Hand-over note after the visit to a harbour and reservoir inspection contractor.

They want a tethered underwater vehicle (ROV) with cameras and a gripper arm, to inspect quay walls, intakes and moorings and to bring up small finds. Divers do this now, and permits for them are getting scarce. We would build 120 a year.

What it must do:
- Work at 150 m in sea water and, after re-trimming, in fresh water.
- Swim at 3 knots in still water.
- Look ahead anywhere from straight up to straight down, with a constant view down to each side.
- Open its gripper at least 80 mm and lift 5 kg, weighed in water.
- Rise by itself if power or signal is lost.
- Keep the main hull dry if a thruster, a camera window or the gripper floods.

Limits:
- Two people carry it, so no more than 60 kg in air.
- It must fit their launch cage: 1,200 mm long, 750 mm wide and 600 mm high inside, gripper included.
- It stands on deck in the sun, where dark surfaces reach 60 °C.

What it connects to: they keep their console, reel and 200 m tether. These give 400 V DC, at most 2,700 W for the vehicle, and one optical fibre. The tether ends in a plug for a keyed M20 x 1.5 bulkhead connector. A dead vehicle is hauled in by the tether with up to 1,000 N.

Who makes it: our own shop, a small machine shop for underwater equipment. The large lathe takes lengths up to 300 mm, and no mould tools will be bought for this volume.

## Design

**1. What the brief means in numbers**

At 150 m the sea presses with 1,025 x 9.81 x 150 = 1.51 MPa. Two carriers take 60 x 9.81 / 2 = 294 N each, so a handle is sized for 300 N. The vehicle must rise unpowered, so it has to weigh less than the water it displaces. That rule is stricter than the 60 kg.

**2. One slim hull, not a frame with a float**

A small electronics can under a 400 x 110 mm foam block would right itself better. At 3 knots (1.54 m/s) the sea's dynamic pressure is 1,215 Pa. The blunt block and can, about 0.064 m² at a drag coefficient near 1, cost 78 N. A domed 274 mm hull, 0.059 m² at about 0.3, costs 21 N. The hull wins on drag, and stability becomes a problem to solve in step 8.

**3. A hull that can be thick without sinking**

The lift thrusters lie in deep grooves in the hull's waist. In aluminium that waist would be about 8 kg heavier than in polyethylene, and the whole vehicle has only about 1 kg of lift to spare. The hull is therefore HDPE, which also doesn't corrode beside stainless screws.

The 600 mm hull is turned in three lengths of 265, 236 and 211 mm, all within the lathe's 300. The wall is 27 mm, with a hoop stress at the bore of 2 x 1.51 x 137² / (137² - 110²) = 8.5 MPa. A slide-in aluminium ring at each waist joint backs the spigot under both O-rings, so the sea can't press the grooves away from the bore.

**4. Ends that stay shut, cold or hot**

Lid, front band and rear bulkhead are 6061. Each joint in the polyethylene has two 7 mm O-rings squeezed 1.5 mm, or 21%. At 60 °C the polyethylene bore grows about 0.7 mm in radius, which leaves about 11%. The lid carries 1.51 MPa x π x 115² = 63 kN. Its rim seats on about 7,300 mm² of the band, at 9 MPa.

**5. Four thrusters**

- Two horizontal thrusters stand 498 mm apart. In opposition they turn the vehicle with 2 x 120 x 0.249 = 60 N m.
- Two lift thrusters lean 11.5° and give 2 x 120 x cos 11.5° = 235 N.
- A single vertical tunnel for a 140 mm propeller would fill the waist's 156 mm bore and leave no way for the leads.
- A fifth, sideways thruster would weigh nearly 2 kg. At 12 A each, five would draw 5 x 12 x 48 = 2,880 W. The pilot turns the vehicle instead.

Each 140 mm propeller needs about 1.65 N m at 2,200 rpm for an estimated 120 N. The geared motor gives 1.7 N m, peak 2.5. That leaves only 0.05 N m for the shaft seal's drag, so full thrust at standstill may overrun the continuous rating and is to be tested. If it does, the driver's current limit must come down, and the thrust with it. Thrust and sea pressure load the shaft with 120 + 1.51 x π x 5² = 239 N, little for two 6000 bearings.

**6. A camera head that swings in a slot**

A pivot at the nose's centre would lie behind the lid's plate, in the dry hull. The head therefore pivots just behind its own back, 79 mm ahead of the lid, and its 158 mm height clears the lid by 0.5 mm when it looks straight up or down.

The head weighs under 1 kg, at most 45 mm off its axis, and so needs about 0.4 N m plus its bushes' friction. The worm drive gives 4 N m. Its speed is 110 rpm x 6 / 28 = 23.6° a second. The worm's lead angle of 5.7° holds the head while friction stays above about 0.1. A taper clutch slips at 7 N m when the head is knocked.

**7. A gripper without elbow or wrist**

Every driven joint would add about the gripper's own 1.1 kg, far forward. So the jaws only open and close, and the tail locks them upright or level.

- **Drive:** an M8 screw pulls a rod with 1,100 N, for which it needs about 0.9 N m. The motor gives 1.2. The 12 mm stroke takes 5 s.
- **Grip:** when nearly closed, the links give about 90 N at each tip before friction. I expect 60 N.
- **Snagged jaws:** full lift thrust bends the 20 mm tail with 235 N x 317 mm = 75 N m, or 96 MPa, and about 140 MPa in its flare, against a yield strength of about 240 MPa. The front cross bar would turn under this, so a lever and a 12 mm peg hold it to the port skid.
- **Place:** on the centre line the barrel would hide the middle of the head's picture straight down. The gripper therefore stands 40 mm to port, and its 49 mm width leaves 15 mm free beside that line. Its weight in water there, 0.87 kg x 40 mm = 35 kg mm, balances the tilt drive's 0.76 kg x 42.5 mm = 32 kg mm to starboard. A 5 kg find adds about 4° of list.

**8. Staying upright**

Six steel plates, 2.2 kg in all, sit low on the inner faces of the skids' heels. They put the centre of mass about 27 mm below the centre of buoyancy, which rights the vehicle with at most 53.2 x 9.81 x 0.027 = 14 N m. The lift pair stands 48 mm behind the centre of mass, so full lift makes 11 N m and would hold the vehicle near 52° of pitch. The controller eases the lift beyond 15°. More ballast would cost the spare buoyancy.

**9. One leak stays one leak**

Lift thruster leads are potted in tubes between pod and hull. Side camera leads are potted in their pods, and the head's lead passes a potted penetrator. Horizontal thrusters and gripper end in sealed wet plugs at the stern. Their cables run under the hull between the skids.

Inside, 400 V becomes 48 V on the wet bulkhead, which cools the converter. The drivers lie on a plate bolted to it.

A find heavier than the spare buoyancy would hold a dead vehicle down. When power or signal is lost under water, the control board therefore opens the jaws, without 400 V from a 1 F power buffer. Gripper motor and board draw at most 1.1 + 0.3 A for 6 s, or 8.4 C, which takes the buffer from 24 to 15.6 V.

**Making**

- Turned HDPE: hull lengths and tail cap. The waist is then milled for the thrusters.
- Turned or milled 6061, mostly hard anodised: ends, head, pods and gripper housings.
- Laser-cut 5052, rolled or bent and TIG welded: the sleeve that carries handles, wings and skid lugs. It is powder coated after welding.
- Routed HDPE skids, and milled HDPE cheeks poured full of foam.
- Turned 316 shafts and bars; laser-cut 316 jaws; hobbed bronze worm wheel.
- Propellers printed in PA12, two of each hand, as no mould is allowed.
- Bought: motors, bearings, seals, glass, cameras, lamps, converters, drivers, power buffer, connectors, anodes, fasteners and, once chosen, a carrying sling.

**Assembly and service**

1. Weld and coat the sleeve.
2. Join the hull over its rings and O-rings, pin it, and clamp the sleeve round it.
3. Build the thrusters and strap on the lift pair, leads hanging out of the stern.
4. Wire the rear bulkhead, plug in those leads, push it home and add the tail cap.
5. Fit side pods and electronics tray to the front band, plug in and close.
6. Build head and tilt drive on the lid, plug in, close, and add the cheeks.
7. Clamp on the horizontal thrusters, bolt on skids and gripper, and connect the wet plugs.
8. Test under vacuum and pressure, then trim in water.

For service, screws in jacking threads push off the lid (four M5) and the bulkhead (three M6). Cable loops leave slack to draw both.

**Check against the brief**

| Target | Verdict |
|---|---|
| 150 m | To be tested, with hours at depth, as polyethylene creeps. The hull's collapse pressure with the creep modulus has to be worked out first |
| 60 kg | Met: about 53 kg, added up from the pieces |
| Cage 1,200 x 750 x 600 | Met: about 1,056 x 650 x 511. Behind the connector, 150 mm of the cage's length are left for the tether's plug |
| 3 knots | To be tested. The propellers' pitch speed is 0.08 x 2,200 / 60 = 2.93 m/s, so the pair's 240 N falls to roughly 240 x (1 - 1.54 / 2.93) = 114 N. The hull takes 21 N of it; thrusters, skids, gripper and tether share the rest |
| 2,700 W | To be tested: 52 A x 48 V = 2,496 W needs a converter at least 92.5% efficient |
| Views | Met: head ±90°, side cameras 52° below the horizontal. Straight down, the middle of the picture is free, as the gripper stands 40 mm to port. It still hides a strip from about 4° to 16° on that side |
| Opening 80 mm | Met: 98 mm at the tips, though only 40 to 62 mm between the teeth |
| Lift 5 kg | Missed as free lifting: the vehicle hangs about 43° nose down (16° with 1 kg), where the controller has eased the lift thrust. Heavy finds come up by the tether, and smooth ones must sit in the teeth. Question to the contractor: is that enough from 1 kg up? Free lifting would need lift thrust at the nose. Its size, place, weight and power have to be worked out, and the model doesn't have it |
| Rises unpowered | To be tested: about 1.0 kg light at the surface, 0.4 kg at 150 m. It can't rise with a heavier find, so the jaws open and drop it. That is to be tested too, as a find may stick in the teeth. The weight in water of the contractor's tether isn't counted here and must be asked for |
| Fresh water | Not met yet: four of the six plates come off, about 1.3 kg in water, some 200 mm behind the centre of mass. That leaves the nose about 14° down and only about 10 N m to right the vehicle, less than full lift's 11 N m. Ballast for fresh water, and its place, must be worked out anew |
| One leak | To be tested under pressure |
| Tether 1,000 N | Met by rating: the M10 eye takes 230 kg, or 2,256 N, along the hull and about 170 kg, or 1,668 N, at 45°. An M8 eye would take only about 100 kg, or 981 N, at 45°. A slanting pull is to be tested |
| 60 °C on deck | To be tested at 11% squeeze |
| 300 mm lathe, no moulds | Met: longest hull length 265 mm |
| Tether's plug | Keyed M20 x 1.5 connector with one fibre, rated 10 A for 2,700 / 400 = 6.8 A. Whether key and contacts match isn't shown: the contractor's plug drawing is needed |
| 120 a year | Not shown: the shop's hours per vehicle have to be added up |

Three more weak spots: the lift thrust is cut to about a third on long climbs, and on its 200 mm wide skids the vehicle tips at about 17°, so on deck it must be held until it is lashed. This stays open: wider skids or a deck cradle must be designed. The handles are centred 64 mm ahead of the centre of mass, so the tail would hang down when the vehicle is carried. A webbing sling, not in the model yet, is to come with the vehicle and go under the hull behind the sleeve, 310 mm behind the handles' centre. It keeps the vehicle level with 522 x 64 / 310 = 108 N, which leaves 207 N for each handle, and comes off before the dive. Two more 18 mm handles would weigh about 0.14 kg in water, too much of the 0.4 kg that lifts the vehicle at 150 m.

The contractor's answer on lifting holds up the release.

design.py (build123d, millimetres) builds the pieces and their assembly, and ends with product, the parts list, where each made piece names the folder of its shop programs. Its other words: bodies: what moves as one, the first standing still; joins: how the copies of a body hold; joints: a tree, each at 0 in the pose drawn; flexible: thin and springy; stops: copies that meet at the end of a range; loops: pins that close a linkage; couples: gears, screws, belts and cables; cables: drawn only; order: each copy with the way it comes from, and how far; show: about six seconds of the product at work; in_place: wound, tied or threaded where it sits; yearly: how many are made in a year; spec: the ratings, loads, sizes and flows of such a product; drives: what moves each axis; tools: tool points with their payload; balances: it walks, flies, swims or balances. Part 1 of 5:

FILE: design.py
"""Intervention ROV with gripper arm: 150 m, four thrusters, tilting camera head, two side cameras."""
import math
from collections import namedtuple

from build123d import *

# x runs aft from the sleeve's front edge; the hull's pieces are built about the hull's axis, X.

# ---- Pressure hull
AXIS_Z = 348
HULL_R = 137
HULL_FRONT, HULL_REAR = -43, 557
WAIST_FRONT, WAIST_REAR = 222, 346  # three lengths, as the lathe takes 300
HULL_BORE_R, WAIST_BORE_R, WAIST_MOUTH_R, WAIST_LAND, WAIST_RIDGE = 110, 78, 97, 32, 96
# A hull joint has two O-rings on a spigot. Its screws pass a wider land at the mouth, which the rings clear; a ramp of 18 degrees then squeezes them
Seal = namedtuple("Seal", "cord squeeze groove relief land ramp wall")  # wall: behind each groove
SEAL_BORE_R, SPIGOT_BORE_R, SPIGOT_PLAY = 115, 100, 0.1
HULL_SEAL = Seal(7, 1.5, 8.5, 2, 12, 6, 3)  # 21% squeeze, and still 11% when the polyethylene is at 60 C
WAIST_SEAL, LID_SEAL = HULL_SEAL._replace(land=22, wall=5), Seal(5.3, 0.9, 6, 1.5, 10, 4.5, 3)
HULL_RING_BORE, LID_RING_BORE = 218, 221
WAIST_PIN_L, WAIST_PIN_SUNK = 30, 0.5
RIB_SEAT_R, RIB_BORE_R, RIB_W, RIB_PLAY, RIB_END_PLAY = 113, 101, 16, 0.15, 0.5  # a ring slides into the waist's spigot by hand, and the hull shuts it in
RIB_SKIRT_R, RIB_SKIRT_L = 105, 30  # its skirt backs the spigot under both O-rings, so that the sea can't press their grooves away from the bore
BAND_R, BAND_FRONT, BAND_STEP = 138, -116, -50
RELIEF_X, RELIEF_R, RELIEF_END_R, RELIEF_ANGLES, BAND_NECK_X, BAND_NECK_BORE_R = (-80, -51), 132, 31.5, (-13, 73), -30, 104  # the band is hollowed where nothing is screwed to it
LID_FLOOR, LID_RIM_R, LID_RIM_BORE_R, LID_RIM_L, LID_JACK_R = -87, 127, 116, 16, 122
LID_ROOT_R, LID_FLANGE_T = 106, 8  # the rim seats the lid against 63 kN: its root is 10 wide, and it runs on under the slot as a flange
LID_CHANNEL, LID_CHANNEL_L, LID_CHANNEL_CORNER = 0.5, 120, 11  # room for the head's ends
LID_PLATE, LID_BORE_R, LID_BOSS_R = -102, 105, 31  # the lid is thinned round the tilt drive's boss
REAR_FLOOR, REAR_FACE, CUP_R, CUP_BORE_R = 634, 650, 103, 91  # the rear bulkhead is a cup, so that the tail is dry and lifts
REAR_NECK_X, REAR_NECK_BORE_R, CUP_MOUTH_R, CUP_TAPER = 542, 104, 98, (562, 574)  # the cup is bored wider at its mouth, to save weight above the ballast
REAR_FLANGE_END, REAR_FLANGE_R, REAR_JACK_R = 565, 130, 124.5
TETHER_EYE_D, TETHER_EYE_L, TETHER_EYE_COLLAR, TETHER_EYE_COLLAR_H, TETHER_EYE_R, TETHER_EYE_WIRE, TETHER_EYE_H = 10, 17, 25, 8, 17.5, 10, 45  # DIN 580 M10
TETHER_BOSS_R, TETHER_BOSS_H = 14, 12  # keeps the eye's thread blind
TAIL_CENTRE, TAIL_END, TAIL_ANGLES = 549, 636, (30, 150, 210, 330)
TAIL_SCREW_R, TAIL_SCREW_SEAT, TAIL_POCKET_D, TAIL_NOTCH_X = 112, 590, 14, 610  # a pocket opens outward where its wall would run out thin
FORE_SCREW_X, LID_SCREW_X, HULL_WASHER_T = -36, -110, 1
TOP_X, TOP_L, TOP_W, TOP_T, TOP_SEAT = -66, 64, 44, 9, 137
TOP_CORNER, TOP_CHAMFER = 4, 3
ANODE_D, ANODE_T, NOSE_ANODE_Z, TAIL_ANODE_Z = 36, 14, -86, -36

# ---- Sleeve and what is welded to it
SLEEVE_L, SLEEVE_T, FOLD_R = 452, 2.5, 4
SLEEVE_R = HULL_R + SLEEVE_T
SLEEVE_CUTS = ((46, -38, 45), (28, 45, 63))  # half width, from and to in degrees above the horizontal
SLEEVE_OPEN, KEEL_FLAT, KEEL_H, KEEL_SCREW_DOWN, KEEL_SCREW_X = 5, 3, 16, 9, range(26, SLEEVE_L, 80)  # flanges along the slit
SLEEVE_SCREW_X, SLEEVE_SCREW_ANGLE = (240, 284, 328), 15  # from the keel; they hold the sleeve when depth and cold shrink the hull
SLEEVE_ANODE_X = 386  # on a third eye boss, in line with those screws
HANDLE_D, HANDLE_X, HANDLE_SPAN, HANDLE_RISE, HANDLE_BEND, HANDLE_ANGLE, HANDLE_FOOT_D, HANDLE_FOOT_H = 18, 172, 112, 36, 28, 61, 24, 3
EYE_X, EYE_BOSS_R, EYE_BOSS_H, EYE_FLARE, EYE_R, EYE_WIRE = 44, 7, 9, 3, 9, 4.5
WING_T, GUSSET_L, GUSSET_H, GUSSET_X = 6, 44, 36, (212, 341)
SADDLE_T, SADDLE_X, SADDLE_L, SADDLE_ANGLE = 3, 188, 90, 45
CLAMP_X, CLAMP_W, CLAMP_T, CLAMP_WORM_ANGLE = (204, 259), 9, 0.7, 30
LUG_T, LUG_W, LUG_DOWN, LUG_OUT, LUG_X, LUG_BOLT_Z = 3, 34, 21, 15, (75, 167, 422), 217

# ---- Skids
SKID_Y, SKID_T, SKID_H, SKID_TAB_Z, SKID_CORNER, SKID_EDGE = 82, 18, 209, 228, 3.5, 3
BAR_R, BAR_X, BAR_Z, BAR_STUD = 11, (-25, 259, 429), 104, 37
LEVER_T, LEVER_END_R, PEG_X, PEG_Z, PEG_D, PEG_L = 8, 10, -14, 152, 12, 20  # keeps the front bar from turning under the gripper's load
SKID_HOLE_X, SKID_HOLE_PITCH, SKID_HOLE_Z, SKID_HOLE_D = 112, 82, 20, 10  # tapped, for trim weights
TRIM_T, TRIM_PLATES, TRIM_X = 12, 3, [SKID_HOLE_X + n * SKID_HOLE_PITCH for n in (3, 4)]  # the ballast: plates inside each runner's heel

# ---- Nose, head and windows
DOME_R, DOME_X, SLOT_Y = 140, -86, 35
TILT_X = -195
HEAD_FRONT, HEAD_BACK, HEAD_SHOULDER, HEAD_H, HEAD_CORNER, HUMP_H, HUMP_R, HUMP_FILLET, LAMP_Z = -45, -24, -15, 158, 24, 62, 17, 9, 47.5
YOKE_T, YOKE_NOSE, YOKE_NOSE_H, YOKE_H, YOKE_FOOT_T, YOKE_FOOT_Y, YOKE_GAP = 6, -218, 48, 100, 8, 58, 62
YOKE_WINDOW_X, YOKE_WINDOW_L, YOKE_WINDOW_H, YOKE_WINDOW_CORNER = -145, 30, 48, 11  # saves weight
YOKE_Y = SLOT_Y - YOKE_T
HEAD_W = 2 * (YOKE_Y - 1.1)
CHEEK_SCREW_X, CHEEK_SCREW_Z, CHEEK_SCREW_Y, RIM_SCREW_X = -213, 19, 49.5, -125
Window = namedtuple("Window", "bezel_r clear_r screw_r glass_r pocket_r pocket_depth")
LAMP, CAMERA = Window(27, 18, 24.25, 20, 17.5, 16), Window(20, 11, 17.25, 13, 11, 27)
GLASS_T, BEZEL_T, GLASS_CORD, GLASS_STEP, GLASS_STEP_DEPTH, PAD_T, PAD_PRESSED = 5, 4, 1.5, 1.2, 2.5, 1, 0.75
# A glass touches no metal: it lies below the face on a plastic washer, under an O-ring in the bezel that takes up its 0.2 either way
GLASS_SUNK, GLASS_WASHER_T, CUSHION_CORD, CUSHION_PRESSED = 0.4, 0.5, 2, 1.6
GLASS_FOOT, CUSHION_RECESS = GLASS_SUNK + GLASS_T, CUSHION_PRESSED - GLASS_SUNK
SIDE_X, SIDE_ANGLE, SIDE_SEAT, SIDE_W, SIDE_L, SIDE_H = -76, 52, 123, 56, 102, 39
SIDE_FOOT_L, SIDE_FOOT_T, SIDE_CORNER, SIDE_SCREW_Y, SIDE_CAMERA_Y, SIDE_LAMP_Y = 126, 8, 8, 57, 27, -23
FACE_RING_R, FACE_GROOVE_W, FACE_GROOVE_DEPTH, WIRE_HOLE = 4.5, 2.7, 1.55, 6
SIDE_LEAD_D, SIDE_POTTING_L, BAND_WIRE_HOLE = 3, 12, 4.5  # a side window's lead is potted in the pod, and the band's smaller hole backs the potting: a broken glass leaves the hull dry

# ---- Tilt drive: single-start worm, module 1
MODULE, WHEEL_TEETH, WORM_PITCH_R, BACKLASH = 1, 28, 5, 0.08
WORM_ANGLE = math.degrees(math.asin(MODULE / (2 * WORM_PITCH_R)))
WORM_LEAD = math.pi * MODULE / math.cos(math.radians(WORM_ANGLE))
WHEEL_R = WHEEL_TEETH * WORM_LEAD / (2 * math.pi)
WORM_Y, WORM_Z, WORM_TIP, WORM_L = 42.5, -WHEEL_R - WORM_PITCH_R, -204, 19
TILT_SHAFT_R, TILT_SHAFT_ENDS, HEAD_SCREW_Y = 6, (-39, 59), 7
# Slip clutch: three disc springs in series press the wheel on a taper with 950 N, and the nuts are locked where it slips at 7 N m
WHEEL_W, TAPER_R, TAPER_ANGLE, DISC_T, DISC_H, DISCS, CLUTCH_NUT_H = 8, 5.8, 10, 0.9, 1, 3, 4  # a disc is 1.25 high when free
STEADY_X, STEADY_T, STEADY_W, STEADY_H, STEADY_FOOT, STEADY_SCREW_Z = -172, 8, 16, 30, -8, (10, 18)  # heights from the worm's axis
WORM_SEAL_X, WORM_BEARING_X, WORM_BEARING_W, WORM_JOURNAL_R, WORM_COLLAR_R, WORM_RAMP = -114.5, -104.5, 7, 7.5, 8.5, 4.5
WORM_BEARING_R, WORM_LAND_R = 14, 12.3  # a 6902: its outer ring's face lies well outside the circlip's lugs, which reach 10.75
TILT_FLANGE_R, TILT_FLANGE_SCREW_R = 27, 22
TILT_FLANGE_X = WORM_BEARING_X + 2 * WORM_BEARING_W
TILT_MOTOR_R, TILT_MOTOR_L, TILT_MOTOR_PCD, TILT_MOTOR_BOSS_R = 18, 110.5, 28, 11
NOSE_CABLE_Y, GLAND_L = -56, 34

# ---- Thrusters: x runs from the cap's tip to the propeller
POD_R, CAP_CONE, CAP_L, POD_SEAM, POD_JOINT, POD_THREAD = 27, 18, 32, 60, 160, 48
POD_NECK_BORE_R, POD_NECK_END, POD_BORE_R, POD_PORT_X, POD_SPOT = 17, 52, 21.15, 45, 25.5  # the motor lies in its bore in thermal paste
CAP_SCREW_R, CAP_SCREW_SEAT, CAP_DIMPLE_R, CAP_DIMPLE_FLOOR = 22, 19, 12, 11
CONE_END, NECK_R, NECK_SEAT_R, NECK_GROOVE_R, SPIDER_HUB_R, SET_GROOVE_W = 199, 12, 10.5, 9.5, 14.5, 4.2
DUCT_X, DUCT_L, DUCT_R, DUCT_T = 233, 57, 75, 3
LIFT_DUCT_LIP, LIFT_DUCT_CUT = 14, -42  # a lift duct's lip is cut away beside the hull
SPIDER_T, SPIDER_ARM, GUARD_T, GUARD_ARM, GUARD_RING_R, FOOT_T, FOOT_HALF, FOOT_SCREW = 8, 4, 5, 2.5, 14, 6, 7.5, 4
SPIDER_TURN, GUARD_TURN = 17, -15
PROP_R, PROP_PITCH, PROP_HUB_R, PROP_X, PROP_L, PROP_PIN_X, BLADE_EDGE = 70, 80, 11, 243, 28, 246, 1  # at 2200 rpm it takes 1.65 N m and gives 120 N
BLADE = ((7, 19, 6.5), (22, 35, 5), (38, 53, 3.6), (54, 68, 3), (71, 74, 2.4))  # radius, chord, thickness
MOTOR_R, MOTOR_PCD, MOTOR_BOSS_R, MOTOR_SHAFT_R, MOTOR_SHAFT_L, THRUST_MOTOR_L = 21, 32, 12.5, 4, 20, 84
MOTOR_X, FLANGE_L, FLANGE_R, COLLAR_R, COLLAR_GAP, GRUB_X, DOWEL_R = 138, 24, 21, 7.5, 5, 12, 16
BEARING_X, SHAFT_R, CENTRE_DEPTH = MOTOR_X + FLANGE_L, 5, 2.2
SEAL_RING_T, SEAL_RING_WEB = 3, 1.5  # backs a shaft seal against the sea
POD_ANODE_SPOT, POD_ANODE_ANGLES, POD_ANODE_FLATS, POD_ANODE_H, POD_ANODE_STUD = 26, (225, 315), 12, 6, 4.5  # either side of a cruise thruster's penetrator
POD_SEAL_X = BEARING_X + 16 + SEAL_RING_T
CRUISE_X, CRUISE_Y, CRUISE_ROLL = 123, 249, 45
LIFT_X, LIFT_LEAN, LIFT_OFFSET, LIFT_TIP, LIFT_EXTRA, LIFT_FLAT, LIFT_FLAT_W = 284, 11.5, 120, 137, 39, 125, 90
STAB_X, STAB_R, STAB_IN, STAB_L, STAB_BORE, POTTING_L, LEAD_D, CORE_D = 76, 9, 8.5, 25, 11, 22, 8, 2.4
POD_DOWEL_X, POD_DOWEL_D, POD_DOWEL_IN, POD_DOWEL_L = 55, 6, 5, 16  # takes the thrust off the stab tube
STRAP_T, STRAP_X, STRAP_L, STRAP_W, STRAP_WRAP, STRAP_SCREW_Y, STRAP_SCREW_X = 2, 75, 84, 86, 66, 36.5, (96, 121, 146)
STRAP_NOTCH = 13  # the feet begin this far below the wrap's top edge
STRAP_GAP, INSERT_D, INSERT_L = 0.4, 10, 14  # the screws draw its feet down on the inserts, and the strap tight

# ---- Gripper: built about its own axis, X
ARM_Y, ARM_Z, ARM_R, ARM_THREAD = -40, 78, 21.5, 38  # to port, clear of the head's view straight down
ARM_REAR, ARM_CAP_JOINT, ARM_JOINT, ARM_FRONT, ARM_CAP_R = -36, -60, -140, -205, 23.5
ARM_COLLAR_R, ARM_COLLAR_L = 24.5, 7
ARM_MOUTH_R, ARM_SEAL_R, ARM_SPIGOT_L, ARM_RING_X = 19.5, 18.5, 18, ARM_CAP_JOINT - 14.5
ARM_TAIL_R, ARM_TAIL_FLARE, ARM_TAIL_END = 10, 4, 6  # full lift thrust on the jaws, 75 N m, stresses the tail with 96 MPa, and 140 in its flare
ARM_LOCK_X, ARM_LOCK_DEPTH, ARM_PORT_X, ARM_SPOT, SOCKET_R, ARM_LUG_T, ARM_LUG_W = -2, 2, -48, 22, 13, 12, 22
SOCKET_FRONT = ARM_REAR + ARM_TAIL_FLARE
ARM_BORE_R, ARM_MOTOR_X, ARM_MOTOR_R, ARM_MOTOR_L, ARM_MOTOR_PCD, ARM_FLANGE_L, ARM_FLANGE_R = 15, -118, 14, 68, 23, 20, 15.5
ARM_BEARING_X = ARM_MOTOR_X - ARM_FLANGE_L
SCREW_SHOULDER, SCREW_TIP, SCREW_LEAD, STROKE, ROD_R, ROD_COLLAR = -161, -186, 1.25, 12, 6, 3  # self-locking M8 lead screw
ROD_REAR = SCREW_SHOULDER - STROKE - 1  # the jaws meet before the rod reaches the screw's shoulder
CLEVIS_FLANGE_T, CLEVIS_W, CLEVIS_GAP, CLEVIS_FLOOR, CLEVIS_SCREW_R = 8, 24, 17.4, -217, 17.5
JAW_X, JAW_Z, JAW_T, JAW_ARM, ROD_PIN_X, TONGUE_X = -232, 18, 6, (-22, -2.5), -248, -238
LINK_T, LINK_R, LINK_PLAY, LINK_PIN_D, PIVOT_D, JAW_BUSH_R = 1.5, 5.25, 0.1, 5, 4, 4
LINK_X, LINK_Z = JAW_X + JAW_ARM[0], JAW_Z + JAW_ARM[1]
LINK_L = math.hypot(LINK_X - ROD_PIN_X, LINK_Z)

# ---- Electronics
TRAY_T, TRAY_Z, TRAY_W, TRAY_END, TRAY_LIP = 2, 8, 118, 112, 14
TRAY_EAR_Y, TRAY_EAR_Z, TRAY_SCREW_Y = 110, (13, 29), 105
PLATE_FRONT, PLATE_W, PLATE_Z, PLATE_T, PLATE_FOOT_T, PLATE_FOOT_Z, PLATE_SCREW_Y, PLATE_SCREW_Z = 326, 120, -32, 15, 12, -66, (-45, -15, 15, 45), -58
PLATE_STEP_X, PLATE_END_T = 455, 9  # thinner ahead of the drivers, where it carries little heat
BOARD_X, BOARD_L, BOARD_W, BOARD_T, BOARD_LIFT, BOARD_HOLES = 35, 140, 100, 1.6, 8, (130, 90)
BUFFER_X, BUFFER_L, BUFFER_W, BUFFER_H = 5, 56, 34, 24  # on the board, under the gripper's lead
Unit = namedtuple("Unit", "length width height holes plugs")  # a plug: where it sits, and the way it points
TOP_UP, PLUG_H = (0, 0, 1), 6
CONVERTER = Unit(120, 64, 32, (110, 52), {name: ((x, y, 32), TOP_UP) for name, x, y in (("400 V", -30, -18), ("plus", -6, 0), ("minus", 6, 0))})
DRIVER = Unit(70, 44, 18, (62, 0), {name: ((x, y, 18), TOP_UP) for name, x, y in (("48 V", 20, 0), ("motor", -20, 0), ("bus port", 0, -12), ("bus starboard", 0, 12))})
FUSE_BLOCK = Unit(96, 64, 28, (88, 0), {name: ((x, y, 28), TOP_UP) for name, x, y in (("plus", -6, 16), ("minus", 6, 16), ("auxiliary", -30, 16), (0, -14, -12), (1, 14, -12), (2, -34, -12), (3, 34, -12))})
FIBRE_BOX = Unit(104, 72, 24, (96, 0), {name: ((j * 43.5, k * 18, 13), (j, 0, 0)) for name, j, k in (("link", 1, 1), ("fibre", 1, -1), ("video 0", -1, 1), ("video 1", -1, -1))})
AUX_CONVERTER = Unit(86, 60, 22, (78, 0), {"48 V": ((-26, 0, 22), TOP_UP), "24 V": ((26, 0, 22), TOP_UP)})
BOARD_PLUGS = {"24 V": (60, 30), "link": (60, -28), "bus": (60, -5), "depth": (40, 42), "leak": (40, -42), "aft leak": (51, -42), "head": (-60, -26), "gripper": (-60, -5), "GPS": (5, 43), "tilt": (-60, 29),
               "lamp 0": (-44, -42), "lamp 1": (-44, 42)}
CONVERTER_Z, TETHER_Z, SENSOR_Y, SENSOR_Z = 24, 72, 32, -74
WET_PLUGS = ((-76, 0, 28), (76, 0, 90), (0, -78, 50))  # port thruster, starboard thruster, gripper: y, z, and how steeply the lead leaves to starboard
WET_SOCKET_H, WET_LEAD_H, WET_BOOT_L = 8, 32, 26
PROBE_X, AFT_PROBE_X, PROBE_L, PROBE_T, PROBE_ANGLE = -68, 529, 20, 4, 4  # one in each bilge, as the waist parts them

PITCH = {2.5: 0.45, 3: 0.5, 4: 0.7, 5: 0.8, 6: 1, 8: 1.25, 10: 1.5, 12: 1.75}
CLEAR = {2.5: 2.9, 3: 3.4, 4: 4.5, 5: 5.5, 6: 6.6, 8: 9, 10: 11, 12: 12.5}
SIDES = (-1, 1)  # port, starboard


def sin(degrees):
    return math.sin(math.radians(degrees))


def cos(degrees):
    return math.cos(math.radians(degrees))


def tan(degrees):
    return math.tan(math.radians(degrees))


def frame(origin, z_dir, x_dir=None):
    return Plane(origin, x_dir=x_dir, z_dir=z_dir).location if x_dir else Plane(origin, z_dir=z_dir).location


def radial(x, r, angle):
    """On a cylinder about X, z outward; the angle rises from the port side."""
    out = Vector(0, -cos(angle), sin(angle))
    return frame(Vector(x, 0, 0) + out * r, out, (1, 0, 0))


def on_ball(centre, ball_r, x, angle):
    r = math.sqrt(ball_r**2 - (x - centre) ** 2)
    spot = radial(x, r, angle).position
    return frame(spot, spot - Vector(centre, 0, 0))


def axial(x, r, angle, way):
    return frame(radial(x, r, angle).position, (way, 0, 0), (0, 1, 0))


def spot(at, *point):
    return (at * Pos(*point)).position


def heading(at, *way):
    return spot(at, *way) - at.position


AFT, AHEAD = Rot(0, 90, 0), Rot(0, -90, 0)  # turn a standard part's z along X

# ---- Holes: each goes down the z of its place, from "sink" below it
Drilling = namedtuple("Drilling", "at along kind d depth pitch")


def hole(kind, at, d, depth, sink=0, pitch=0):
    return Drilling(spot(at, 0, 0, -sink), heading(at, 0, 0, -1), kind, d, depth, pitch or PITCH.get(d, 0))


def lead_in(at, bore, depth, sink=0):
    """A cone of 30 degrees that takes an O-ring into a bore."""
    return hole("cone", at, bore + 2 * depth * tan(30), depth, sink)


def pilot(h):
    """Diameter and depth of the drill that goes ahead of a tap or reamer."""
    if h.kind == "tap":
        return round(h.d - h.pitch + 0.001, 2 if h.d <= 3 else 1), h.depth + 2 * h.pitch
    return (round(h.d - (0.2 if h.d <= 13 else 0.5), 1), h.depth + 0.8) if h.kind == "ream" else (h.d, h.depth)


def drill(holes):
    """Cuts the holes from the part that is being built."""
    tools = []
    for h in holes:
        d, depth = pilot(h)
        point = 0 if h.kind in ("flat", "cone") else d / 2 / tan(59)
        steps = [(h.d / 2, h.depth), (d / 2, h.depth)] if d != h.d else []
        floor = d / 2 - depth * tan(30) if h.kind == "cone" else d / 2
        section = Wire.make_polygon([(r, 0, z) for r, z in [(0, 0), (h.d / 2, 0), *steps, (floor, depth), (0, depth + point)]])
        tools.append(frame(h.at, h.along) * Solid.revolve(Face(section), 360, Axis.Z))
    add(tools, mode=Mode.SUBTRACT)


# ---- Outlines: a point is (x, y), or (x, y, c) with a chamfer c; an Arc runs from the point before it
Arc = namedtuple("Arc", "x y radius")


def corners(points):
    """The outline with its chamfers cut."""
    out = []
    for k, p in enumerate(points):
        if isinstance(p, Arc) or len(p) == 2:
            out.append(p)
            continue
        for q in (points[k - 1], points[(k + 1) % len(points)]):
            f = p[2] / math.dist(p[:2], q[:2])
            out.append((p[0] + f * (q[0] - p[0]), p[1] + f * (q[1] - p[1])))
    return out


def outline(points, plane=Plane.XY):
    points = corners(points)
    with BuildSketch(plane) as sketch:
        with BuildLine():
            for a, b in zip(points[-1:] + points, points):
                RadiusArc(a[:2], b[:2], b.radius) if isinstance(b, Arc) else Line(a[:2], b)
        make_face()
    return sketch.sketch


def rounded(points, radius):
    with BuildSketch() as sketch:
        add(outline(points))
        fillet(sketch.vertices(), radius)
    return sketch.sketch


def groove(x, width, r, root):
    return [(x, r), (x, root), (x + width, root), (x + width, r)]


def from_seam(seam, way, steps):
    return [(seam + way * p[0], *p[1:]) for p in steps]


def ring_seats(seal):
    """Where a hull joint's grooves begin, from the seam."""
    return [seal.land + seal.ramp + 1 + n * (seal.groove + seal.wall) for n in (0, 1)]


def spigot_length(seal):
    return ring_seats(seal)[1] + seal.groove + seal.wall


def groove_root(seal):
    """The ring is stretched onto it."""
    return SEAL_BORE_R - seal.cord + seal.squeeze


def spigot(seam, way, seal):
    r, root = SEAL_BORE_R - SPIGOT_PLAY, groove_root(seal)
    grooves = [p for x in ring_seats(seal) for p in groove(x, seal.groove, r, root)]
    return from_seam(seam, way, [(0, r + seal.relief), (seal.land - 0.5, r + seal.relief, 0.5), (seal.land - 0.5, r), *grooves, (spigot_length(seal), r, 1)])


def seal_bore(seam, way, seal, floor_r=None):
    """With floor_r it ends in a step down to that radius."""
    mouth, depth = SEAL_BORE_R + seal.relief, spigot_length(seal) + 2
    floor = [(depth, SEAL_BORE_R), (depth, floor_r, 1)] if floor_r else []
    return from_seam(seam, way, [(0, mouth, 1), (seal.land, mouth), (seal.land + seal.ramp, SEAL_BORE_R), *floor])


def land_depth(outside_r, seal):
    """From the outside of a joint to its spigot's land."""
    return outside_r - SEAL_BORE_R - seal.relief + SPIGOT_PLAY


# The groove for a 2 mm O-ring in the small joints
SMALL_CORD, SMALL_GROOVE, SMALL_GLAND = 2, 2.7, 1.55


def small_groove(centre, r, bore_r):
    return groove(centre - SMALL_GROOVE / 2, SMALL_GROOVE, r, bore_r - SMALL_GLAND)


# A screwed pressure joint, pitch 1.5, with a 2 mm O-ring; lengths from the seam
JOINT_PITCH, JOINT_RING, MALE_THREAD, FEMALE_THREAD, JOINT_DEPTH = 1.5, 3.65, (9, 17.5), (8, 19), 22


def male_end(seam, way, d):
    land, root = d / 2 + 0.45, d / 2 - 1.1
    steps = [(0, land), *groove(JOINT_RING - 1.35, 2.7, land, root), (6.5, land), (6.5, root), (MALE_THREAD[0], root), (MALE_THREAD[0], d / 2), (MALE_THREAD[1], d / 2, 1)]
    return from_seam(seam, way, steps)


def female_end(seam, way, d):
    steps = [(0, d / 2 + 0.5, 0.6), (FEMALE_THREAD[0], d / 2 + 0.5), (FEMALE_THREAD[0], d / 2), (FEMALE_THREAD[1], d / 2), (FEMALE_THREAD[1], d / 2 + 0.2), (JOINT_DEPTH, d / 2 + 0.2)]
    return from_seam(seam, way, steps)


def joint_thread(seam, way, d, male):
    return thread(male, d, JOINT_PITCH, *(seam + way * x for x in (MALE_THREAD if male else FEMALE_THREAD)))


def thread(male, d, pitch, start, end):
    return {"male": male, "d": d, "pitch": pitch, "from": [start, 0, 0], "to": [end, 0, 0]}


# ======== Places
HULL, ARM = Pos(0, 0, AXIS_Z), Pos(0, ARM_Y, ARM_Z)
HEAD = HULL * Pos(TILT_X, 0, 0)
WORM = HULL * Pos(0, WORM_Y, WORM_Z)
HALVES = [Rot(180, 0, 0), Rot(0, 0, 0)]  # a starboard piece turned over is the port one
FORE_SCREWS = [radial(FORE_SCREW_X, HULL_R, a) for a in range(0, 360, 45) if a != 90]
AFT_SCREWS = [radial(TAIL_CENTRE, HULL_R, a) for a in range(0, 360, 45)]
WAIST_PINS = [[radial(x, HULL_R, a) for a in range(45, 360, 90)] for x in (WAIST_FRONT - WAIST_SEAL.land / 2, WAIST_REAR + WAIST_SEAL.land / 2)]
LID_SCREWS = [radial(LID_SCREW_X, BAND_R, a + turn) for turn in (0, 180) for a in (-60, -20, 20, 60)]
TAIL_SCREWS = [axial(TAIL_SCREW_SEAT, TAIL_SCREW_R, a, 1) for a in TAIL_ANGLES]
RIM_SCREWS = [on_ball(DOME_X, DOME_R, RIM_SCREW_X, a) for a in (160, 200)]
CHEEK_SCREWS = [frame((CHEEK_SCREW_X, CHEEK_SCREW_Y, k * CHEEK_SCREW_Z), (0, 1, 0)) for k in SIDES]
YOKE_SCREWS = [frame((BAND_FRONT - YOKE_FOOT_T, 48, k * 40), (-1, 0, 0)) for k in SIDES]
SLEEVE_SCREWS = [radial(x, SLEEVE_R, 270 - SLEEVE_SCREW_ANGLE) for x in SLEEVE_SCREW_X]
STEADY_SCREWS = [frame((STEADY_X, SLOT_Y + STEADY_W, WORM_Z + z), (0, 1, 0)) for z in STEADY_SCREW_Z]
SLEEVE_ANODE = radial(SLEEVE_ANODE_X, SLEEVE_R, 270 - SLEEVE_SCREW_ANGLE)
EYE_BOSSES = [*(radial(EYE_X, SLEEVE_R, a) for a in (HANDLE_ANGLE, 180 - HANDLE_ANGLE)), SLEEVE_ANODE]
TOP = Pos(TOP_X, 0, TOP_SEAT)
TOP_SCREWS = [Pos(x, y, TOP_T - 4) for x in (-24, 16) for y in (-10, 10)]
SIDE_PODS = [radial(SIDE_X, SIDE_SEAT, -SIDE_ANGLE), radial(SIDE_X, SIDE_SEAT, 180 + SIDE_ANGLE) * Rot(0, 0, 180)]
SIDE_SCREWS = [Pos(0, k * SIDE_SCREW_Y, SIDE_FOOT_T) for k in SIDES]
SIDE_WIRES = [Pos(0, y, 0) for y in (SIDE_CAMERA_Y, SIDE_LAMP_Y)]
SIDE_WINDOWS = [(CAMERA, Pos(0, SIDE_CAMERA_Y, SIDE_H)), (LAMP, Pos(0, SIDE_LAMP_Y, SIDE_H))]
HEAD_WINDOWS = [(w, frame((HEAD_FRONT, 0, z), (-1, 0, 0), (0, 1, 0))) for w, z in ((CAMERA, 0), (LAMP, LAMP_Z), (LAMP, -LAMP_Z))]
WHEEL = frame((0, WORM_Y - WHEEL_W / 2, 0), (0, 1, 0), (1, 0, 0))
CLUTCH = WHEEL * Pos(0, 0, WHEEL_W)
HEAD_SCREW = HEAD_WINDOWS[0][1] * Pos(HEAD_SCREW_Y, 0, -CAMERA.pocket_depth)
TILT_MOTOR = Pos(TILT_FLANGE_X + FLANGE_L, 0, 0) * Rot(0, 0, 180)  # a motor's place: its face at the origin, its shaft along X
POD_MOTOR, ARM_MOTOR = Pos(MOTOR_X, 0, 0), Pos(ARM_MOTOR_X, 0, 0) * Rot(0, 0, 180)
MOTOR_SCREWS = [axial(6, MOTOR_PCD / 2, a, 1) for a in range(45, 360, 90)]
TILT_MOTOR_SCREWS = [axial(7, TILT_MOTOR_PCD / 2, a, 1) for a in range(45, 360, 90)]
ARM_MOTOR_SCREWS = [axial(8, ARM_MOTOR_PCD / 2, a, 1) for a in range(45, 360, 90)]
TILT_FLANGE_SCREWS = [axial(0, TILT_FLANGE_SCREW_R, a, -1) for a in (0, 180, 270)]
MOTOR_GRUB, ARM_GRUB = radial(GRUB_X, MOTOR_SHAFT_R - 1 + 4, 90), radial(10, 2.5 + 4, 90)
DOWEL = axial(FLANGE_L, DOWEL_R, 0, 1)
NOSE_GLAND = frame((BAND_FRONT, NOSE_CABLE_Y, 0), (-1, 0, 0))
WET_SOCKETS = [frame((REAR_FACE, y, z), (1, 0, 0), (0, cos(a), -sin(a))) for y, z, a in WET_PLUGS]
TETHER_EYE = frame((REAR_FACE + TETHER_BOSS_H, 0, 0), (1, 0, 0), (0, 1, 0))
TETHER, DEPTH_GAUGE, HULL_PLUG = (frame((REAR_FACE, y, z), (1, 0, 0)) for y, z in ((0, TETHER_Z), (SENSOR_Y, SENSOR_Z), (-SENSOR_Y, SENSOR_Z)))
NOSE_ANODE, TAIL_ANODE = frame((BAND_FRONT, 0, NOSE_ANODE_Z), (-1, 0, 0)), frame((REAR_FACE, 0, TAIL_ANODE_Z), (1, 0, 0))
ANODES = [NOSE_ANODE, TAIL_ANODE, SLEEVE_ANODE * Pos(0, 0, EYE_BOSS_H)]
PROBES = [Pos(PROBE_X, 0, -SEAL_BORE_R), Pos(AFT_PROBE_X, 0, -REAR_NECK_BORE_R)]

CRUISE = [frame((CRUISE_X, k * CRUISE_Y, 0), (0, k * sin(CRUISE_ROLL), cos(CRUISE_ROLL)), (1, 0, 0)) for k in SIDES]
LIFT = [frame((LIFT_X, 0, 0), (0, k * cos(LIFT_LEAN), sin(LIFT_LEAN)), (0, k * sin(LIFT_LEAN), -cos(LIFT_LEAN))) * Pos(-LIFT_TIP, 0, LIFT_OFFSET) for k in SIDES]
CAP_SCREWS = [axial(CAP_SCREW_SEAT, CAP_SCREW_R, a, -1) for a in range(0, 360, 60)]
POD_PLUG, POD_GLAND = radial(POD_PORT_X, POD_SPOT, 90), radial(POD_PORT_X, POD_SPOT, 270)
POD_ANODES = [radial(POD_PORT_X, POD_ANODE_SPOT, a) for a in POD_ANODE_ANGLES]
STAB, POD_DOWEL = radial(STAB_X, POD_R, 270), radial(POD_DOWEL_X, POD_R, 270)
STRAP_BED = LIFT_FLAT - LIFT_OFFSET
STRAP_SEAT = STRAP_BED + STRAP_GAP
STRAP_SCREWS = [Pos(x, k * STRAP_SCREW_Y, STRAP_SEAT + STRAP_T) for k in SIDES for x in STRAP_SCREW_X]
INSERTS = [at * Pos(0, 0, -STRAP_T - STRAP_GAP) for at in STRAP_SCREWS]
SPIDER = Rot(-SPIDER_TURN - 90, 0, 0) * Pos(DUCT_X, 0, 0) * AFT * Rot(0, 0, 90)
GUARD = Rot(-GUARD_TURN + 90, 0, 0) * Pos(DUCT_X + DUCT_L - GUARD_T, 0, 0) * AFT * Rot(0, 0, 90)


def foot_screws(arms, thickness):
    turns = [360 * n / arms + k * FOOT_SCREW for n in range(arms) for k in SIDES]
    return [frame((DUCT_R * cos(a), DUCT_R * sin(a), thickness / 2), (cos(a), sin(a), 0)) for a in turns]


SPIDER_SCREWS, GUARD_SCREWS = foot_screws(4, SPIDER_T), foot_screws(3, GUARD_T)
SPIDER_GRUBS = [frame((SPIDER_HUB_R * cos(a), SPIDER_HUB_R * sin(a), SPIDER_T / 2), (cos(a), sin(a), 0)) for a in (45, 135)]  # they lock a duct at any angle
DUCT_SCREWS = [SPIDER * at for at in SPIDER_SCREWS] + [GUARD * at for at in GUARD_SCREWS]
CLEVIS_SCREWS = [axial(ARM_FRONT - CLEVIS_FLANGE_T, CLEVIS_SCREW_R, a + turn, -1) for turn in (0, 180) for a in (-30, 0, 30)]
ARM_GLAND = radial(ARM_PORT_X, ARM_SPOT, 180)
ARM_CAP_GRUBS = [radial(ARM_CAP_JOINT - ARM_COLLAR_L / 2, ARM_COLLAR_R, a) for a in (90, 210, 330)]  # they lock the jaws square to the cap, wherever the barrel's thread has stopped
ARM_LOCK = radial(ARM_LOCK_X, ARM_TAIL_R - ARM_LOCK_DEPTH + 30, 90)
LUG_Z = AXIS_Z - math.sqrt((SLEEVE_R + FOLD_R + LUG_T) ** 2 - (SKID_Y + FOLD_R) ** 2)  # centre of the lug's bend, which touches the sleeve
TRIM_SCREWS = [frame((x, k * (SKID_Y - TRIM_PLATES * TRIM_T), SKID_HOLE_Z), (0, -k, 0)) for k in SIDES for x in TRIM_X]
TRAY_SCREWS = [frame((BAND_STEP - TRAY_T, k * TRAY_SCREW_Y, sum(TRAY_EAR_Z) / 2), (-1, 0, 0)) for k in SIDES]
PLATE_SCREWS = [frame((REAR_FLOOR - PLATE_FOOT_T, y, PLATE_SCREW_Z), (-1, 0, 0)) for y in PLATE_SCREW_Y]
CONVERTER_AT = frame((REAR_FLOOR, 0, CONVERTER_Z), (-1, 0, 0), (0, 1, 0))
DRIVERS = [Pos(x, k * 27, PLATE_Z) for x in (572, 498) for k in SIDES]
FUSE_AT, AUX_AT = (Pos(x, 0, PLATE_Z) * Rot(0, 0, 90) for x in (428, 360))
BOARD_AT, FIBRE_AT = Pos(BOARD_X, 0, TRAY_Z + BOARD_LIFT), Pos(32, -19, TRAY_Z - TRAY_T) * Rot(180, 0, 0)
BOARD_POSTS = [Pos(j * BOARD_HOLES[0] / 2, k * BOARD_HOLES[1] / 2, 0) for j in SIDES for k in SIDES]
UNIT_FOOT = 3


def unit_screws(unit):
    return [Pos(j * unit.holes[0] / 2, k * unit.holes[1] / 2, UNIT_FOOT) for j in SIDES for k in (SIDES if unit.holes[1] else (0,))]


PLATE_UNIT_SCREWS = [at * s for unit, at in [*((DRIVER, at) for at in DRIVERS), (FUSE_BLOCK, FUSE_AT), (AUX_CONVERTER, AUX_AT)] for s in unit_screws(unit)]
FIBRE_SCREWS = [FIBRE_AT * s for s in unit_screws(FIBRE_BOX)]
CLINCH_NUTS = [at * Pos(0, 0, -TRAY_T - above) * Rot(180, 0, 0) for places, above in ((FIBRE_SCREWS, UNIT_FOOT), ([BOARD_AT * p for p in BOARD_POSTS], BOARD_LIFT)) for at in places]
CLINCH_D, CLINCH_SHANK, CLINCH_H = 4.2, 0.9, 1.5
EARTH, LUG_BARREL = frame((REAR_FLOOR, 26, 70), (-1, 0, 0), (0, 1, 0)), (8, 0, 6)

# ======== Pressure hull
RIB_DEPTH = spigot_length(WAIST_SEAL) + RIB_END_PLAY + RIB_W


def waist_bore(seam, way):
    """The seal's bore, and behind it the seat for a stiffening ring."""
    return [*seal_bore(seam, way, WAIST_SEAL, RIB_SEAT_R), *from_seam(seam, way, [(RIB_DEPTH, RIB_SEAT_R), (RIB_DEPTH, HULL_BORE_R)])]


FORE_HULL = [(HULL_FRONT, HULL_R, 0.5), (WAIST_FRONT, HULL_R), *waist_bore(WAIST_FRONT, -1), *seal_bore(HULL_FRONT, 1, HULL_SEAL, HULL_BORE_R)[::-1]]
HULL_WALL = land_depth(HULL_R, HULL_SEAL)


def hull_holes(screws, pins):
    return [*(hole("drill", at, CLEAR[5], HULL_WALL + 1) for at in screws), *(hole("tap", at, 8, HULL_WALL + 3) for at in pins)]


FORE_HULL_HOLES = hull_holes(FORE_SCREWS, WAIST_PINS[0])


def make_fore_hull():
    with BuildPart() as part:
        revolve(outline(FORE_HULL), Axis.X)
        drill(FORE_HULL_HOLES)
    return part.part


WAIST_ENDS = (WAIST_FRONT - spigot_length(WAIST_SEAL), WAIST_REAR + spigot_length(WAIST_SEAL))
SKIRT_SEAT = [(0, RIB_SKIRT_R, 1), (RIB_SKIRT_L + RIB_END_PLAY, RIB_SKIRT_R), (RIB_SKIRT_L + RIB_END_PLAY, WAIST_MOUTH_R, 1)]
WAIST = [(LIFT_X - WAIST_LAND / 2, WAIST_BORE_R), (LIFT_X - WAIST_RIDGE / 2, WAIST_MOUTH_R), *from_seam(WAIST_ENDS[0], 1, SKIRT_SEAT)[::-1], *spigot(WAIST_FRONT, -1, WAIST_SEAL)[::-1], (WAIST_FRONT, HULL_R),
         (WAIST_REAR, HULL_R), *spigot(WAIST_REAR, 1, WAIST_SEAL), *from_seam(WAIST_ENDS[1], -1, SKIRT_SEAT), (LIFT_X + WAIST_RIDGE / 2, WAIST_MOUTH_R), (LIFT_X + WAIST_LAND / 2, WAIST_BORE_R)]
WAIST_JIG_HOLES = [*(hole("tap", at, 8, 19, SLEEVE_T) for at in SLEEVE_SCREWS),
                   *(hole("drill", at, 8.2, WAIST_PIN_L + WAIST_PIN_SUNK + 0.5 - HULL_WALL, HULL_WALL) for pins in WAIST_PINS for at in pins)]
IN_BED = Rot(180, 0, 0)  # from a lift thruster's side into the hull
WAIST_HOLES = [[*(hole("tap", at * s, INSERT_D, INSERT_L + 2.5, pitch=1.5) for s in INSERTS), hole("drill", at * STAB * IN_BED, 15, 64),
                hole("drill", at * POD_DOWEL * IN_BED, POD_DOWEL_D + 0.1, POD_DOWEL_L - POD_DOWEL_IN + 1.5, -1)] for at in LIFT]
WAIST_SEATS = [[hole("flat", at * STAB * IN_BED, 2 * STAB_R, STAB_L - STAB_IN + 2.2, -2), lead_in(at * STAB * IN_BED, 2 * STAB_R, 7, -4)] for at in LIFT]


def make_waist():
    with BuildPart() as part:
        revolve(outline(WAIST), Axis.X)
        for at, holes, seats in zip(LIFT, WAIST_HOLES, WAIST_SEATS):  # flat for the strap and bed for the lift thruster
            with BuildSketch(Plane(at * Plane.YZ.location)):
                Circle(POD_R)
                Rectangle(2 * POD_R, POD_R, align=(Align.CENTER, Align.MIN))
                with Locations((0, STRAP_BED)):
                    Rectangle(LIFT_FLAT_W, POD_R, align=(Align.CENTER, Align.MIN))
            extrude(amount=2 * LIFT_TIP, mode=Mode.SUBTRACT)
            drill([*holes, *seats])
        drill(WAIST_JIG_HOLES)
    return part.part


def tail_r(x):
    return math.sqrt(HULL_R**2 - (x - TAIL_CENTRE) ** 2)


AFT_HULL = [(WAIST_REAR, HULL_R), (TAIL_CENTRE, HULL_R), Arc(HULL_REAR, tail_r(HULL_REAR), HULL_R), *seal_bore(HULL_REAR, -1, HULL_SEAL, HULL_BORE_R), *waist_bore(WAIST_REAR, 1)[::-1]]
AFT_HULL_HOLES = hull_holes(AFT_SCREWS, WAIST_PINS[1])


def make_aft_hull():
    with BuildPart() as part:
        revolve(outline(AFT_HULL), Axis.X)
        drill(AFT_HULL_HOLES)
    return part.part


RIB = [(0, RIB_BORE_R, 1), (0, RIB_SEAT_R - RIB_PLAY, 0.8), (RIB_W, RIB_SEAT_R - RIB_PLAY, 0.8), (RIB_W, RIB_SKIRT_R - RIB_PLAY),
       (RIB_W + RIB_SKIRT_L, RIB_SKIRT_R - RIB_PLAY, 0.8), (RIB_W + RIB_SKIRT_L, RIB_BORE_R, 0.5)]


def make_stiffening_ring():  # the hull closes on it from 20 m down
    with BuildPart() as part:
        revolve(outline(RIB), Axis.X)
    return part.part


BAND_END, BAND_WALL = HULL_FRONT + spigot_length(HULL_SEAL), land_depth(BAND_R, LID_SEAL)
BAND = [(BAND_FRONT, BAND_R, 0.8), (HULL_FRONT, BAND_R, 0.5), *spigot(HULL_FRONT, 1, HULL_SEAL), (BAND_END, BAND_NECK_BORE_R, 1), (BAND_NECK_X, BAND_NECK_BORE_R),
        (BAND_NECK_X, SPIGOT_BORE_R), (BAND_STEP, SPIGOT_BORE_R, 1), (BAND_STEP, SEAL_BORE_R), *seal_bore(BAND_FRONT, 1, LID_SEAL)[::-1]]
BAND_JIG_HOLES = [*(hole("tap", at, 5, 10.5, HULL_WALL) for at in FORE_SCREWS), *(hole("drill", at, CLEAR[4], BAND_WALL + 1) for at in LID_SCREWS),
                  *(hole("tap", at, 4, 9.5, TRAY_T) for at in TRAY_SCREWS)]
BAND_TOP_HOLES = [hole("drill", TOP, WIRE_HOLE, 25), *(hole("tap", TOP * at, 4, 8.5, TOP_T - 4) for at in TOP_SCREWS)]
BAND_SIDE_HOLES = [[*(hole("drill", at * w, BAND_WIRE_HOLE, 14) for w in SIDE_WIRES), *(hole("tap", at * s, 5, 9.5, SIDE_FOOT_T) for s in SIDE_SCREWS)] for at in SIDE_PODS]


def make_front_band():
    with BuildPart() as part:
        revolve(outline(BAND), Axis.X)
        with BuildSketch(Plane.YZ.offset(RELIEF_X[0])):
            SlotArc(Edge.make_circle(RELIEF_R - RELIEF_END_R, start_angle=RELIEF_ANGLES[0], end_angle=RELIEF_ANGLES[1]), 2 * RELIEF_END_R)
            mirror(about=Plane.YZ)
        extrude(amount=RELIEF_X[1] - RELIEF_X[0], mode=Mode.SUBTRACT)
        with Locations(*SIDE_PODS):
            Box(SIDE_W + 1, BAND_R * 2, SIDE_H, align=(Align.CENTER, Align.CENTER, Align.MIN), mode=Mode.SUBTRACT)
        with Locations(TOP):
            Box(TOP_L + 1, TOP_W, TOP_T, align=(Align.CENTER, Align.CENTER, Align.MIN), mode=Mode.SUBTRACT)
        drill([*BAND_JIG_HOLES, *BAND_TOP_HOLES, *BAND_SIDE_HOLES[0], *BAND_SIDE_HOLES[1]])
    return part.part


LID_FRONT, LID_BACK = BAND_FRONT - LID_RIM_L, BAND_FRONT + spigot_length(LID_SEAL)
LID = [(BAND_FRONT, 0), (BAND_FRONT, LID_ROOT_R), (LID_FRONT, LID_RIM_BORE_R), (LID_FRONT, LID_RIM_R, 1), (BAND_FRONT, LID_RIM_R), *spigot(BAND_FRONT, 1, LID_SEAL),
       (LID_BACK, LID_BORE_R, 0.5), (LID_FLOOR, LID_BORE_R), (LID_FLOOR, 0)]
LID_WORM = frame((LID_FLOOR, WORM_Y, WORM_Z), (1, 0, 0))
LID_SEATS = [(2 * TILT_FLANGE_R + 0.04, LID_FLOOR - TILT_FLANGE_X), (2 * WORM_BEARING_R, LID_FLOOR - WORM_BEARING_X + SEAL_RING_T), (22, LID_FLOOR - WORM_SEAL_X)]  # flange, two 6902 and ring, seal 15 x 22 x 7
LID_BACK_HOLES = [hole("drill", LID_WORM, 2 * WORM_JOURNAL_R + 1, LID_FLOOR - BAND_FRONT + 1), *(hole("tap", Pos(0, WORM_Y, WORM_Z) * TILT_MOTOR * at, 4, 7.5, FLANGE_L) for at in TILT_FLANGE_SCREWS)]
LID_JACKS = [hole("tap", axial(LID_FRONT, LID_JACK_R, a, -1), 5, LID_RIM_L + 2) for a in range(45, 360, 90)]  # jacking threads: screws in them push the lid off the band
LID_FRONT_HOLES = [hole("drill", NOSE_GLAND, 10.2, 26), hole("tap", NOSE_ANODE, 6, 7.5), *(hole("tap", half * at, 5, 9.3, YOKE_FOOT_T) for half in HALVES for at in YOKE_SCREWS), *LID_JACKS]
LID_RADIAL_HOLES = [*(hole("tap", at, 4, 10, BAND_WALL) for at in LID_SCREWS), *(hole("tap", half * at, 4, 14.5, 7) for half in HALVES for at in RIM_SCREWS)]


def make_lid():
    with BuildPart() as part:
        revolve(outline(LID), Axis.X)
        with Locations((BAND_FRONT - LID_FLANGE_T, 0, 0)):
            Box(LID_RIM_L, 2 * SLOT_Y, 2 * BAND_R, align=(Align.MAX, Align.CENTER, Align.CENTER), mode=Mode.SUBTRACT)
        with BuildSketch(Plane.YZ.offset(BAND_FRONT)):
            RectangleRounded(2 * SLOT_Y, LID_CHANNEL_L, LID_CHANNEL_CORNER)
        extrude(amount=LID_CHANNEL, mode=Mode.SUBTRACT)
        with BuildSketch(Plane.YZ.offset(LID_FLOOR)):
            Circle(LID_BORE_R)
            with Locations((WORM_Y, WORM_Z)):
                Circle(LID_BOSS_R, mode=Mode.SUBTRACT)
        extrude(amount=LID_PLATE - LID_FLOOR, mode=Mode.SUBTRACT)
        drill([hole("flat", LID_WORM, d, depth) for d, depth in LID_SEATS])
        drill([*LID_BACK_HOLES, *LID_FRONT_HOLES, *LID_RADIAL_HOLES])
    return part.part

REAR_NOSE, REAR_T, CUP_CORNER = HULL_REAR - spigot_length(HULL_SEAL), REAR_FACE - REAR_FLOOR, TAIL_CENTRE + math.sqrt(HULL_R**2 - CUP_R**2)
BULKHEAD = [(REAR_FLOOR, 0), (REAR_FLOOR, CUP_BORE_R), (CUP_TAPER[1], CUP_BORE_R), (CUP_TAPER[0], CUP_MOUTH_R), (REAR_NECK_X, CUP_MOUTH_R, 1), (REAR_NECK_X, REAR_NECK_BORE_R),
            (REAR_NOSE, REAR_NECK_BORE_R, 1), *spigot(HULL_REAR, -1, HULL_SEAL)[::-1], (HULL_REAR, REAR_FLANGE_R), (REAR_FLANGE_END, REAR_FLANGE_R, 1),
            (REAR_FLANGE_END, CUP_R), (CUP_CORNER, CUP_R), Arc(REAR_FACE, tail_r(REAR_FACE), HULL_R), (REAR_FACE, TETHER_BOSS_R),
            (REAR_FACE + TETHER_BOSS_H, TETHER_BOSS_R, 0.5), (REAR_FACE + TETHER_BOSS_H, 0)]
BULKHEAD_OUTER_HOLES = [*(hole("tap", at, 16, REAR_T + 3.5, pitch=1.5) for at in WET_SOCKETS), hole("tap", DEPTH_GAUGE, 10, REAR_T + 2.5, pitch=1), hole("tap", HULL_PLUG, 8, REAR_T + 2.5, pitch=1),
                        hole("tap", TETHER, 20, REAR_T + 3.5, pitch=1.5), hole("tap", TETHER_EYE, TETHER_EYE_D, TETHER_EYE_L + 2), hole("tap", TAIL_ANODE, 6, 9.5)]
REAR_JACKS = [hole("tap", axial(REAR_FLANGE_END, REAR_JACK_R, a, 1), 6, REAR_FLANGE_END - HULL_REAR + 2.5) for a in (60, 180, 300)]  # jacking threads for three of the tail's screws
BULKHEAD_JIG_HOLES = [*(hole("tap", at, 5, 9.5, PLATE_FOOT_T) for at in PLATE_SCREWS), *(hole("tap", CONVERTER_AT * at, 4, 9, UNIT_FOOT) for at in unit_screws(CONVERTER)), hole("tap", EARTH, 4, 9),
                      *(hole("tap", at, 5, 10.5, HULL_WALL) for at in AFT_SCREWS), *(hole("tap", at, 6, 10.5, TAIL_SCREW_SEAT - REAR_FLANGE_END) for at in TAIL_SCREWS), *REAR_JACKS]


def make_rear_bulkhead():
    with BuildPart() as part:
        revolve(outline(BULKHEAD), Axis.X)
        drill([*BULKHEAD_OUTER_HOLES, *BULKHEAD_JIG_HOLES])
    return part.part


TAIL = [(HULL_REAR, REAR_FLANGE_R + 0.3, 1), (HULL_REAR, tail_r(HULL_REAR)), Arc(TAIL_END, tail_r(TAIL_END), HULL_R), (TAIL_END, CUP_R + 0.3),
        (REAR_FLANGE_END, CUP_R + 0.3, 1), (REAR_FLANGE_END, REAR_FLANGE_R + 0.3)]
TAIL_HOLES = [h for at in TAIL_SCREWS for h in (hole("flat", at, TAIL_POCKET_D, TAIL_END - TAIL_SCREW_SEAT, TAIL_SCREW_SEAT - TAIL_END), hole("drill", at, CLEAR[6], TAIL_SCREW_SEAT - REAR_FLANGE_END + 1))]


def make_tail_cap():
    with BuildPart() as part:
        revolve(outline(TAIL), Axis.X)
        drill(TAIL_HOLES)
        with BuildSketch(Plane.YZ.offset(TAIL_NOTCH_X)):
            with Locations(*[Rot(0, 0, a) * Pos(TAIL_SCREW_R, 0) for a in TAIL_ANGLES]):
                Rectangle(HULL_R - TAIL_SCREW_R, TAIL_POCKET_D, align=(Align.MIN, Align.CENTER))
        extrude(amount=TAIL_END - TAIL_NOTCH_X, mode=Mode.SUBTRACT)
    return part.part


def face_groove(at):
    """For a 9 x 2 O-ring round a wire hole, in a face that looks down."""
    with BuildSketch(Plane(at)) as ring:
        Circle(FACE_RING_R + FACE_GROOVE_W)
        Circle(FACE_RING_R, mode=Mode.SUBTRACT)
    return ring.sketch


TOP_HOLES = [hole("tap", Pos(0, 0, TOP_T), 6, TOP_T + 2, pitch=0.75), *(h for at in TOP_SCREWS for h in (hole("flat", at, 7.5, 4, -4), hole("drill", at, CLEAR[4], 6)))]


def make_top_plate():
    with BuildPart() as part:
        with BuildSketch():
            RectangleRounded(TOP_L, TOP_W, TOP_CORNER)
        extrude(amount=TOP_T)
        chamfer(part.edges().group_by(Axis.Z)[-1], TOP_CHAMFER)
        extrude(face_groove(Pos()), FACE_GROOVE_DEPTH, mode=Mode.SUBTRACT)
        drill(TOP_HOLES)
    return part.part


# ======== Sleeve
def at_slit(r, k=1, flat=KEEL_FLAT):
    return k * (r * sin(SLEEVE_OPEN) - flat * cos(SLEEVE_OPEN)), -r * cos(SLEEVE_OPEN) - flat * sin(SLEEVE_OPEN)


KEEL_Y, KEEL_TOP = at_slit(SLEEVE_R + FOLD_R)[0] - FOLD_R, at_slit(SLEEVE_R + FOLD_R)[1]
KEEL_SCREWS = [frame((x, -KEEL_Y, KEEL_TOP - KEEL_SCREW_DOWN), (0, -1, 0)) for x in KEEL_SCREW_X]
SLEEVE_HOLES = [*(hole("drill", at, CLEAR[8], SLEEVE_T + 1) for at in SLEEVE_SCREWS),
                *(hole("drill", at, 7, SLEEVE_T + 1) for at in EYE_BOSSES)]  # run-out for the eye bosses' tap


def make_sleeve():
    def wall(half, angle):
        return Rot(180 - angle, 0, 0) * outline([(LIFT_X + k * half, r) for k, r in ((-1, HULL_R - 1), (1, HULL_R - 1), (1, SLEEVE_R + 1), (-1, SLEEVE_R + 1))])

    inner, foot = KEEL_Y - SLEEVE_T, KEEL_TOP - KEEL_H
    section = [(KEEL_Y, foot), (KEEL_Y, KEEL_TOP), Arc(*at_slit(SLEEVE_R), FOLD_R), at_slit(SLEEVE_R, 1, 0), Arc(0, SLEEVE_R, -SLEEVE_R), Arc(*at_slit(SLEEVE_R, -1, 0), -SLEEVE_R),
               at_slit(SLEEVE_R, -1), Arc(-KEEL_Y, KEEL_TOP, FOLD_R), (-KEEL_Y, foot), (-inner, foot), (-inner, KEEL_TOP), Arc(*at_slit(HULL_R, -1), -FOLD_R - SLEEVE_T),
               at_slit(HULL_R, -1, 0), Arc(0, HULL_R, HULL_R), Arc(*at_slit(HULL_R, 1, 0), HULL_R), at_slit(HULL_R), Arc(inner, KEEL_TOP, -FOLD_R - SLEEVE_T), (inner, foot)]
    cuts = [(wall(half, start), high - low) for half, low, high in SLEEVE_CUTS for start in (high, 180 - low)]
    with BuildPart() as part:
        extrude(outline(section, Plane.YZ), SLEEVE_L, (1, 0, 0))
        for opening, span in cuts:  # for the lift thrusters
            revolve(opening, Axis.X, span, mode=Mode.SUBTRACT)
        drill([*(hole("flat", at, CLEAR[5], 2 * KEEL_Y) for at in KEEL_SCREWS), *SLEEVE_HOLES])
    return part.part


def make_handle():  # bent soft and aged
    with BuildPart() as part:
        with BuildLine():
            FilletPolyline(*[(k * HANDLE_SPAN / 2, 0, z) for k, z in ((-1, 0), (-1, HANDLE_RISE), (1, HANDLE_RISE), (1, 0))], radius=HANDLE_BEND)
        with BuildSketch():
            with Locations((-HANDLE_SPAN / 2, 0)):
                Circle(HANDLE_D / 2)
        sweep()
        with Locations(*[(k * HANDLE_SPAN / 2, 0, 0) for k in SIDES]):  # upset feet
            Cylinder(HANDLE_FOOT_D / 2, HANDLE_FOOT_H, align=(Align.CENTER, Align.CENTER, Align.MIN))
    return part.part


EYE_BOSS = [(0, 3), (0, EYE_BOSS_R + EYE_FLARE), (1, EYE_BOSS_R + EYE_FLARE), (1 + EYE_FLARE, EYE_BOSS_R), (EYE_BOSS_H, EYE_BOSS_R, 1), (EYE_BOSS_H, 3)]


def make_eye_boss():
    with BuildPart() as part:
        revolve(outline(EYE_BOSS), Axis.X)
    return part.part


WING_Y = CRUISE_Y - POD_R - SADDLE_T
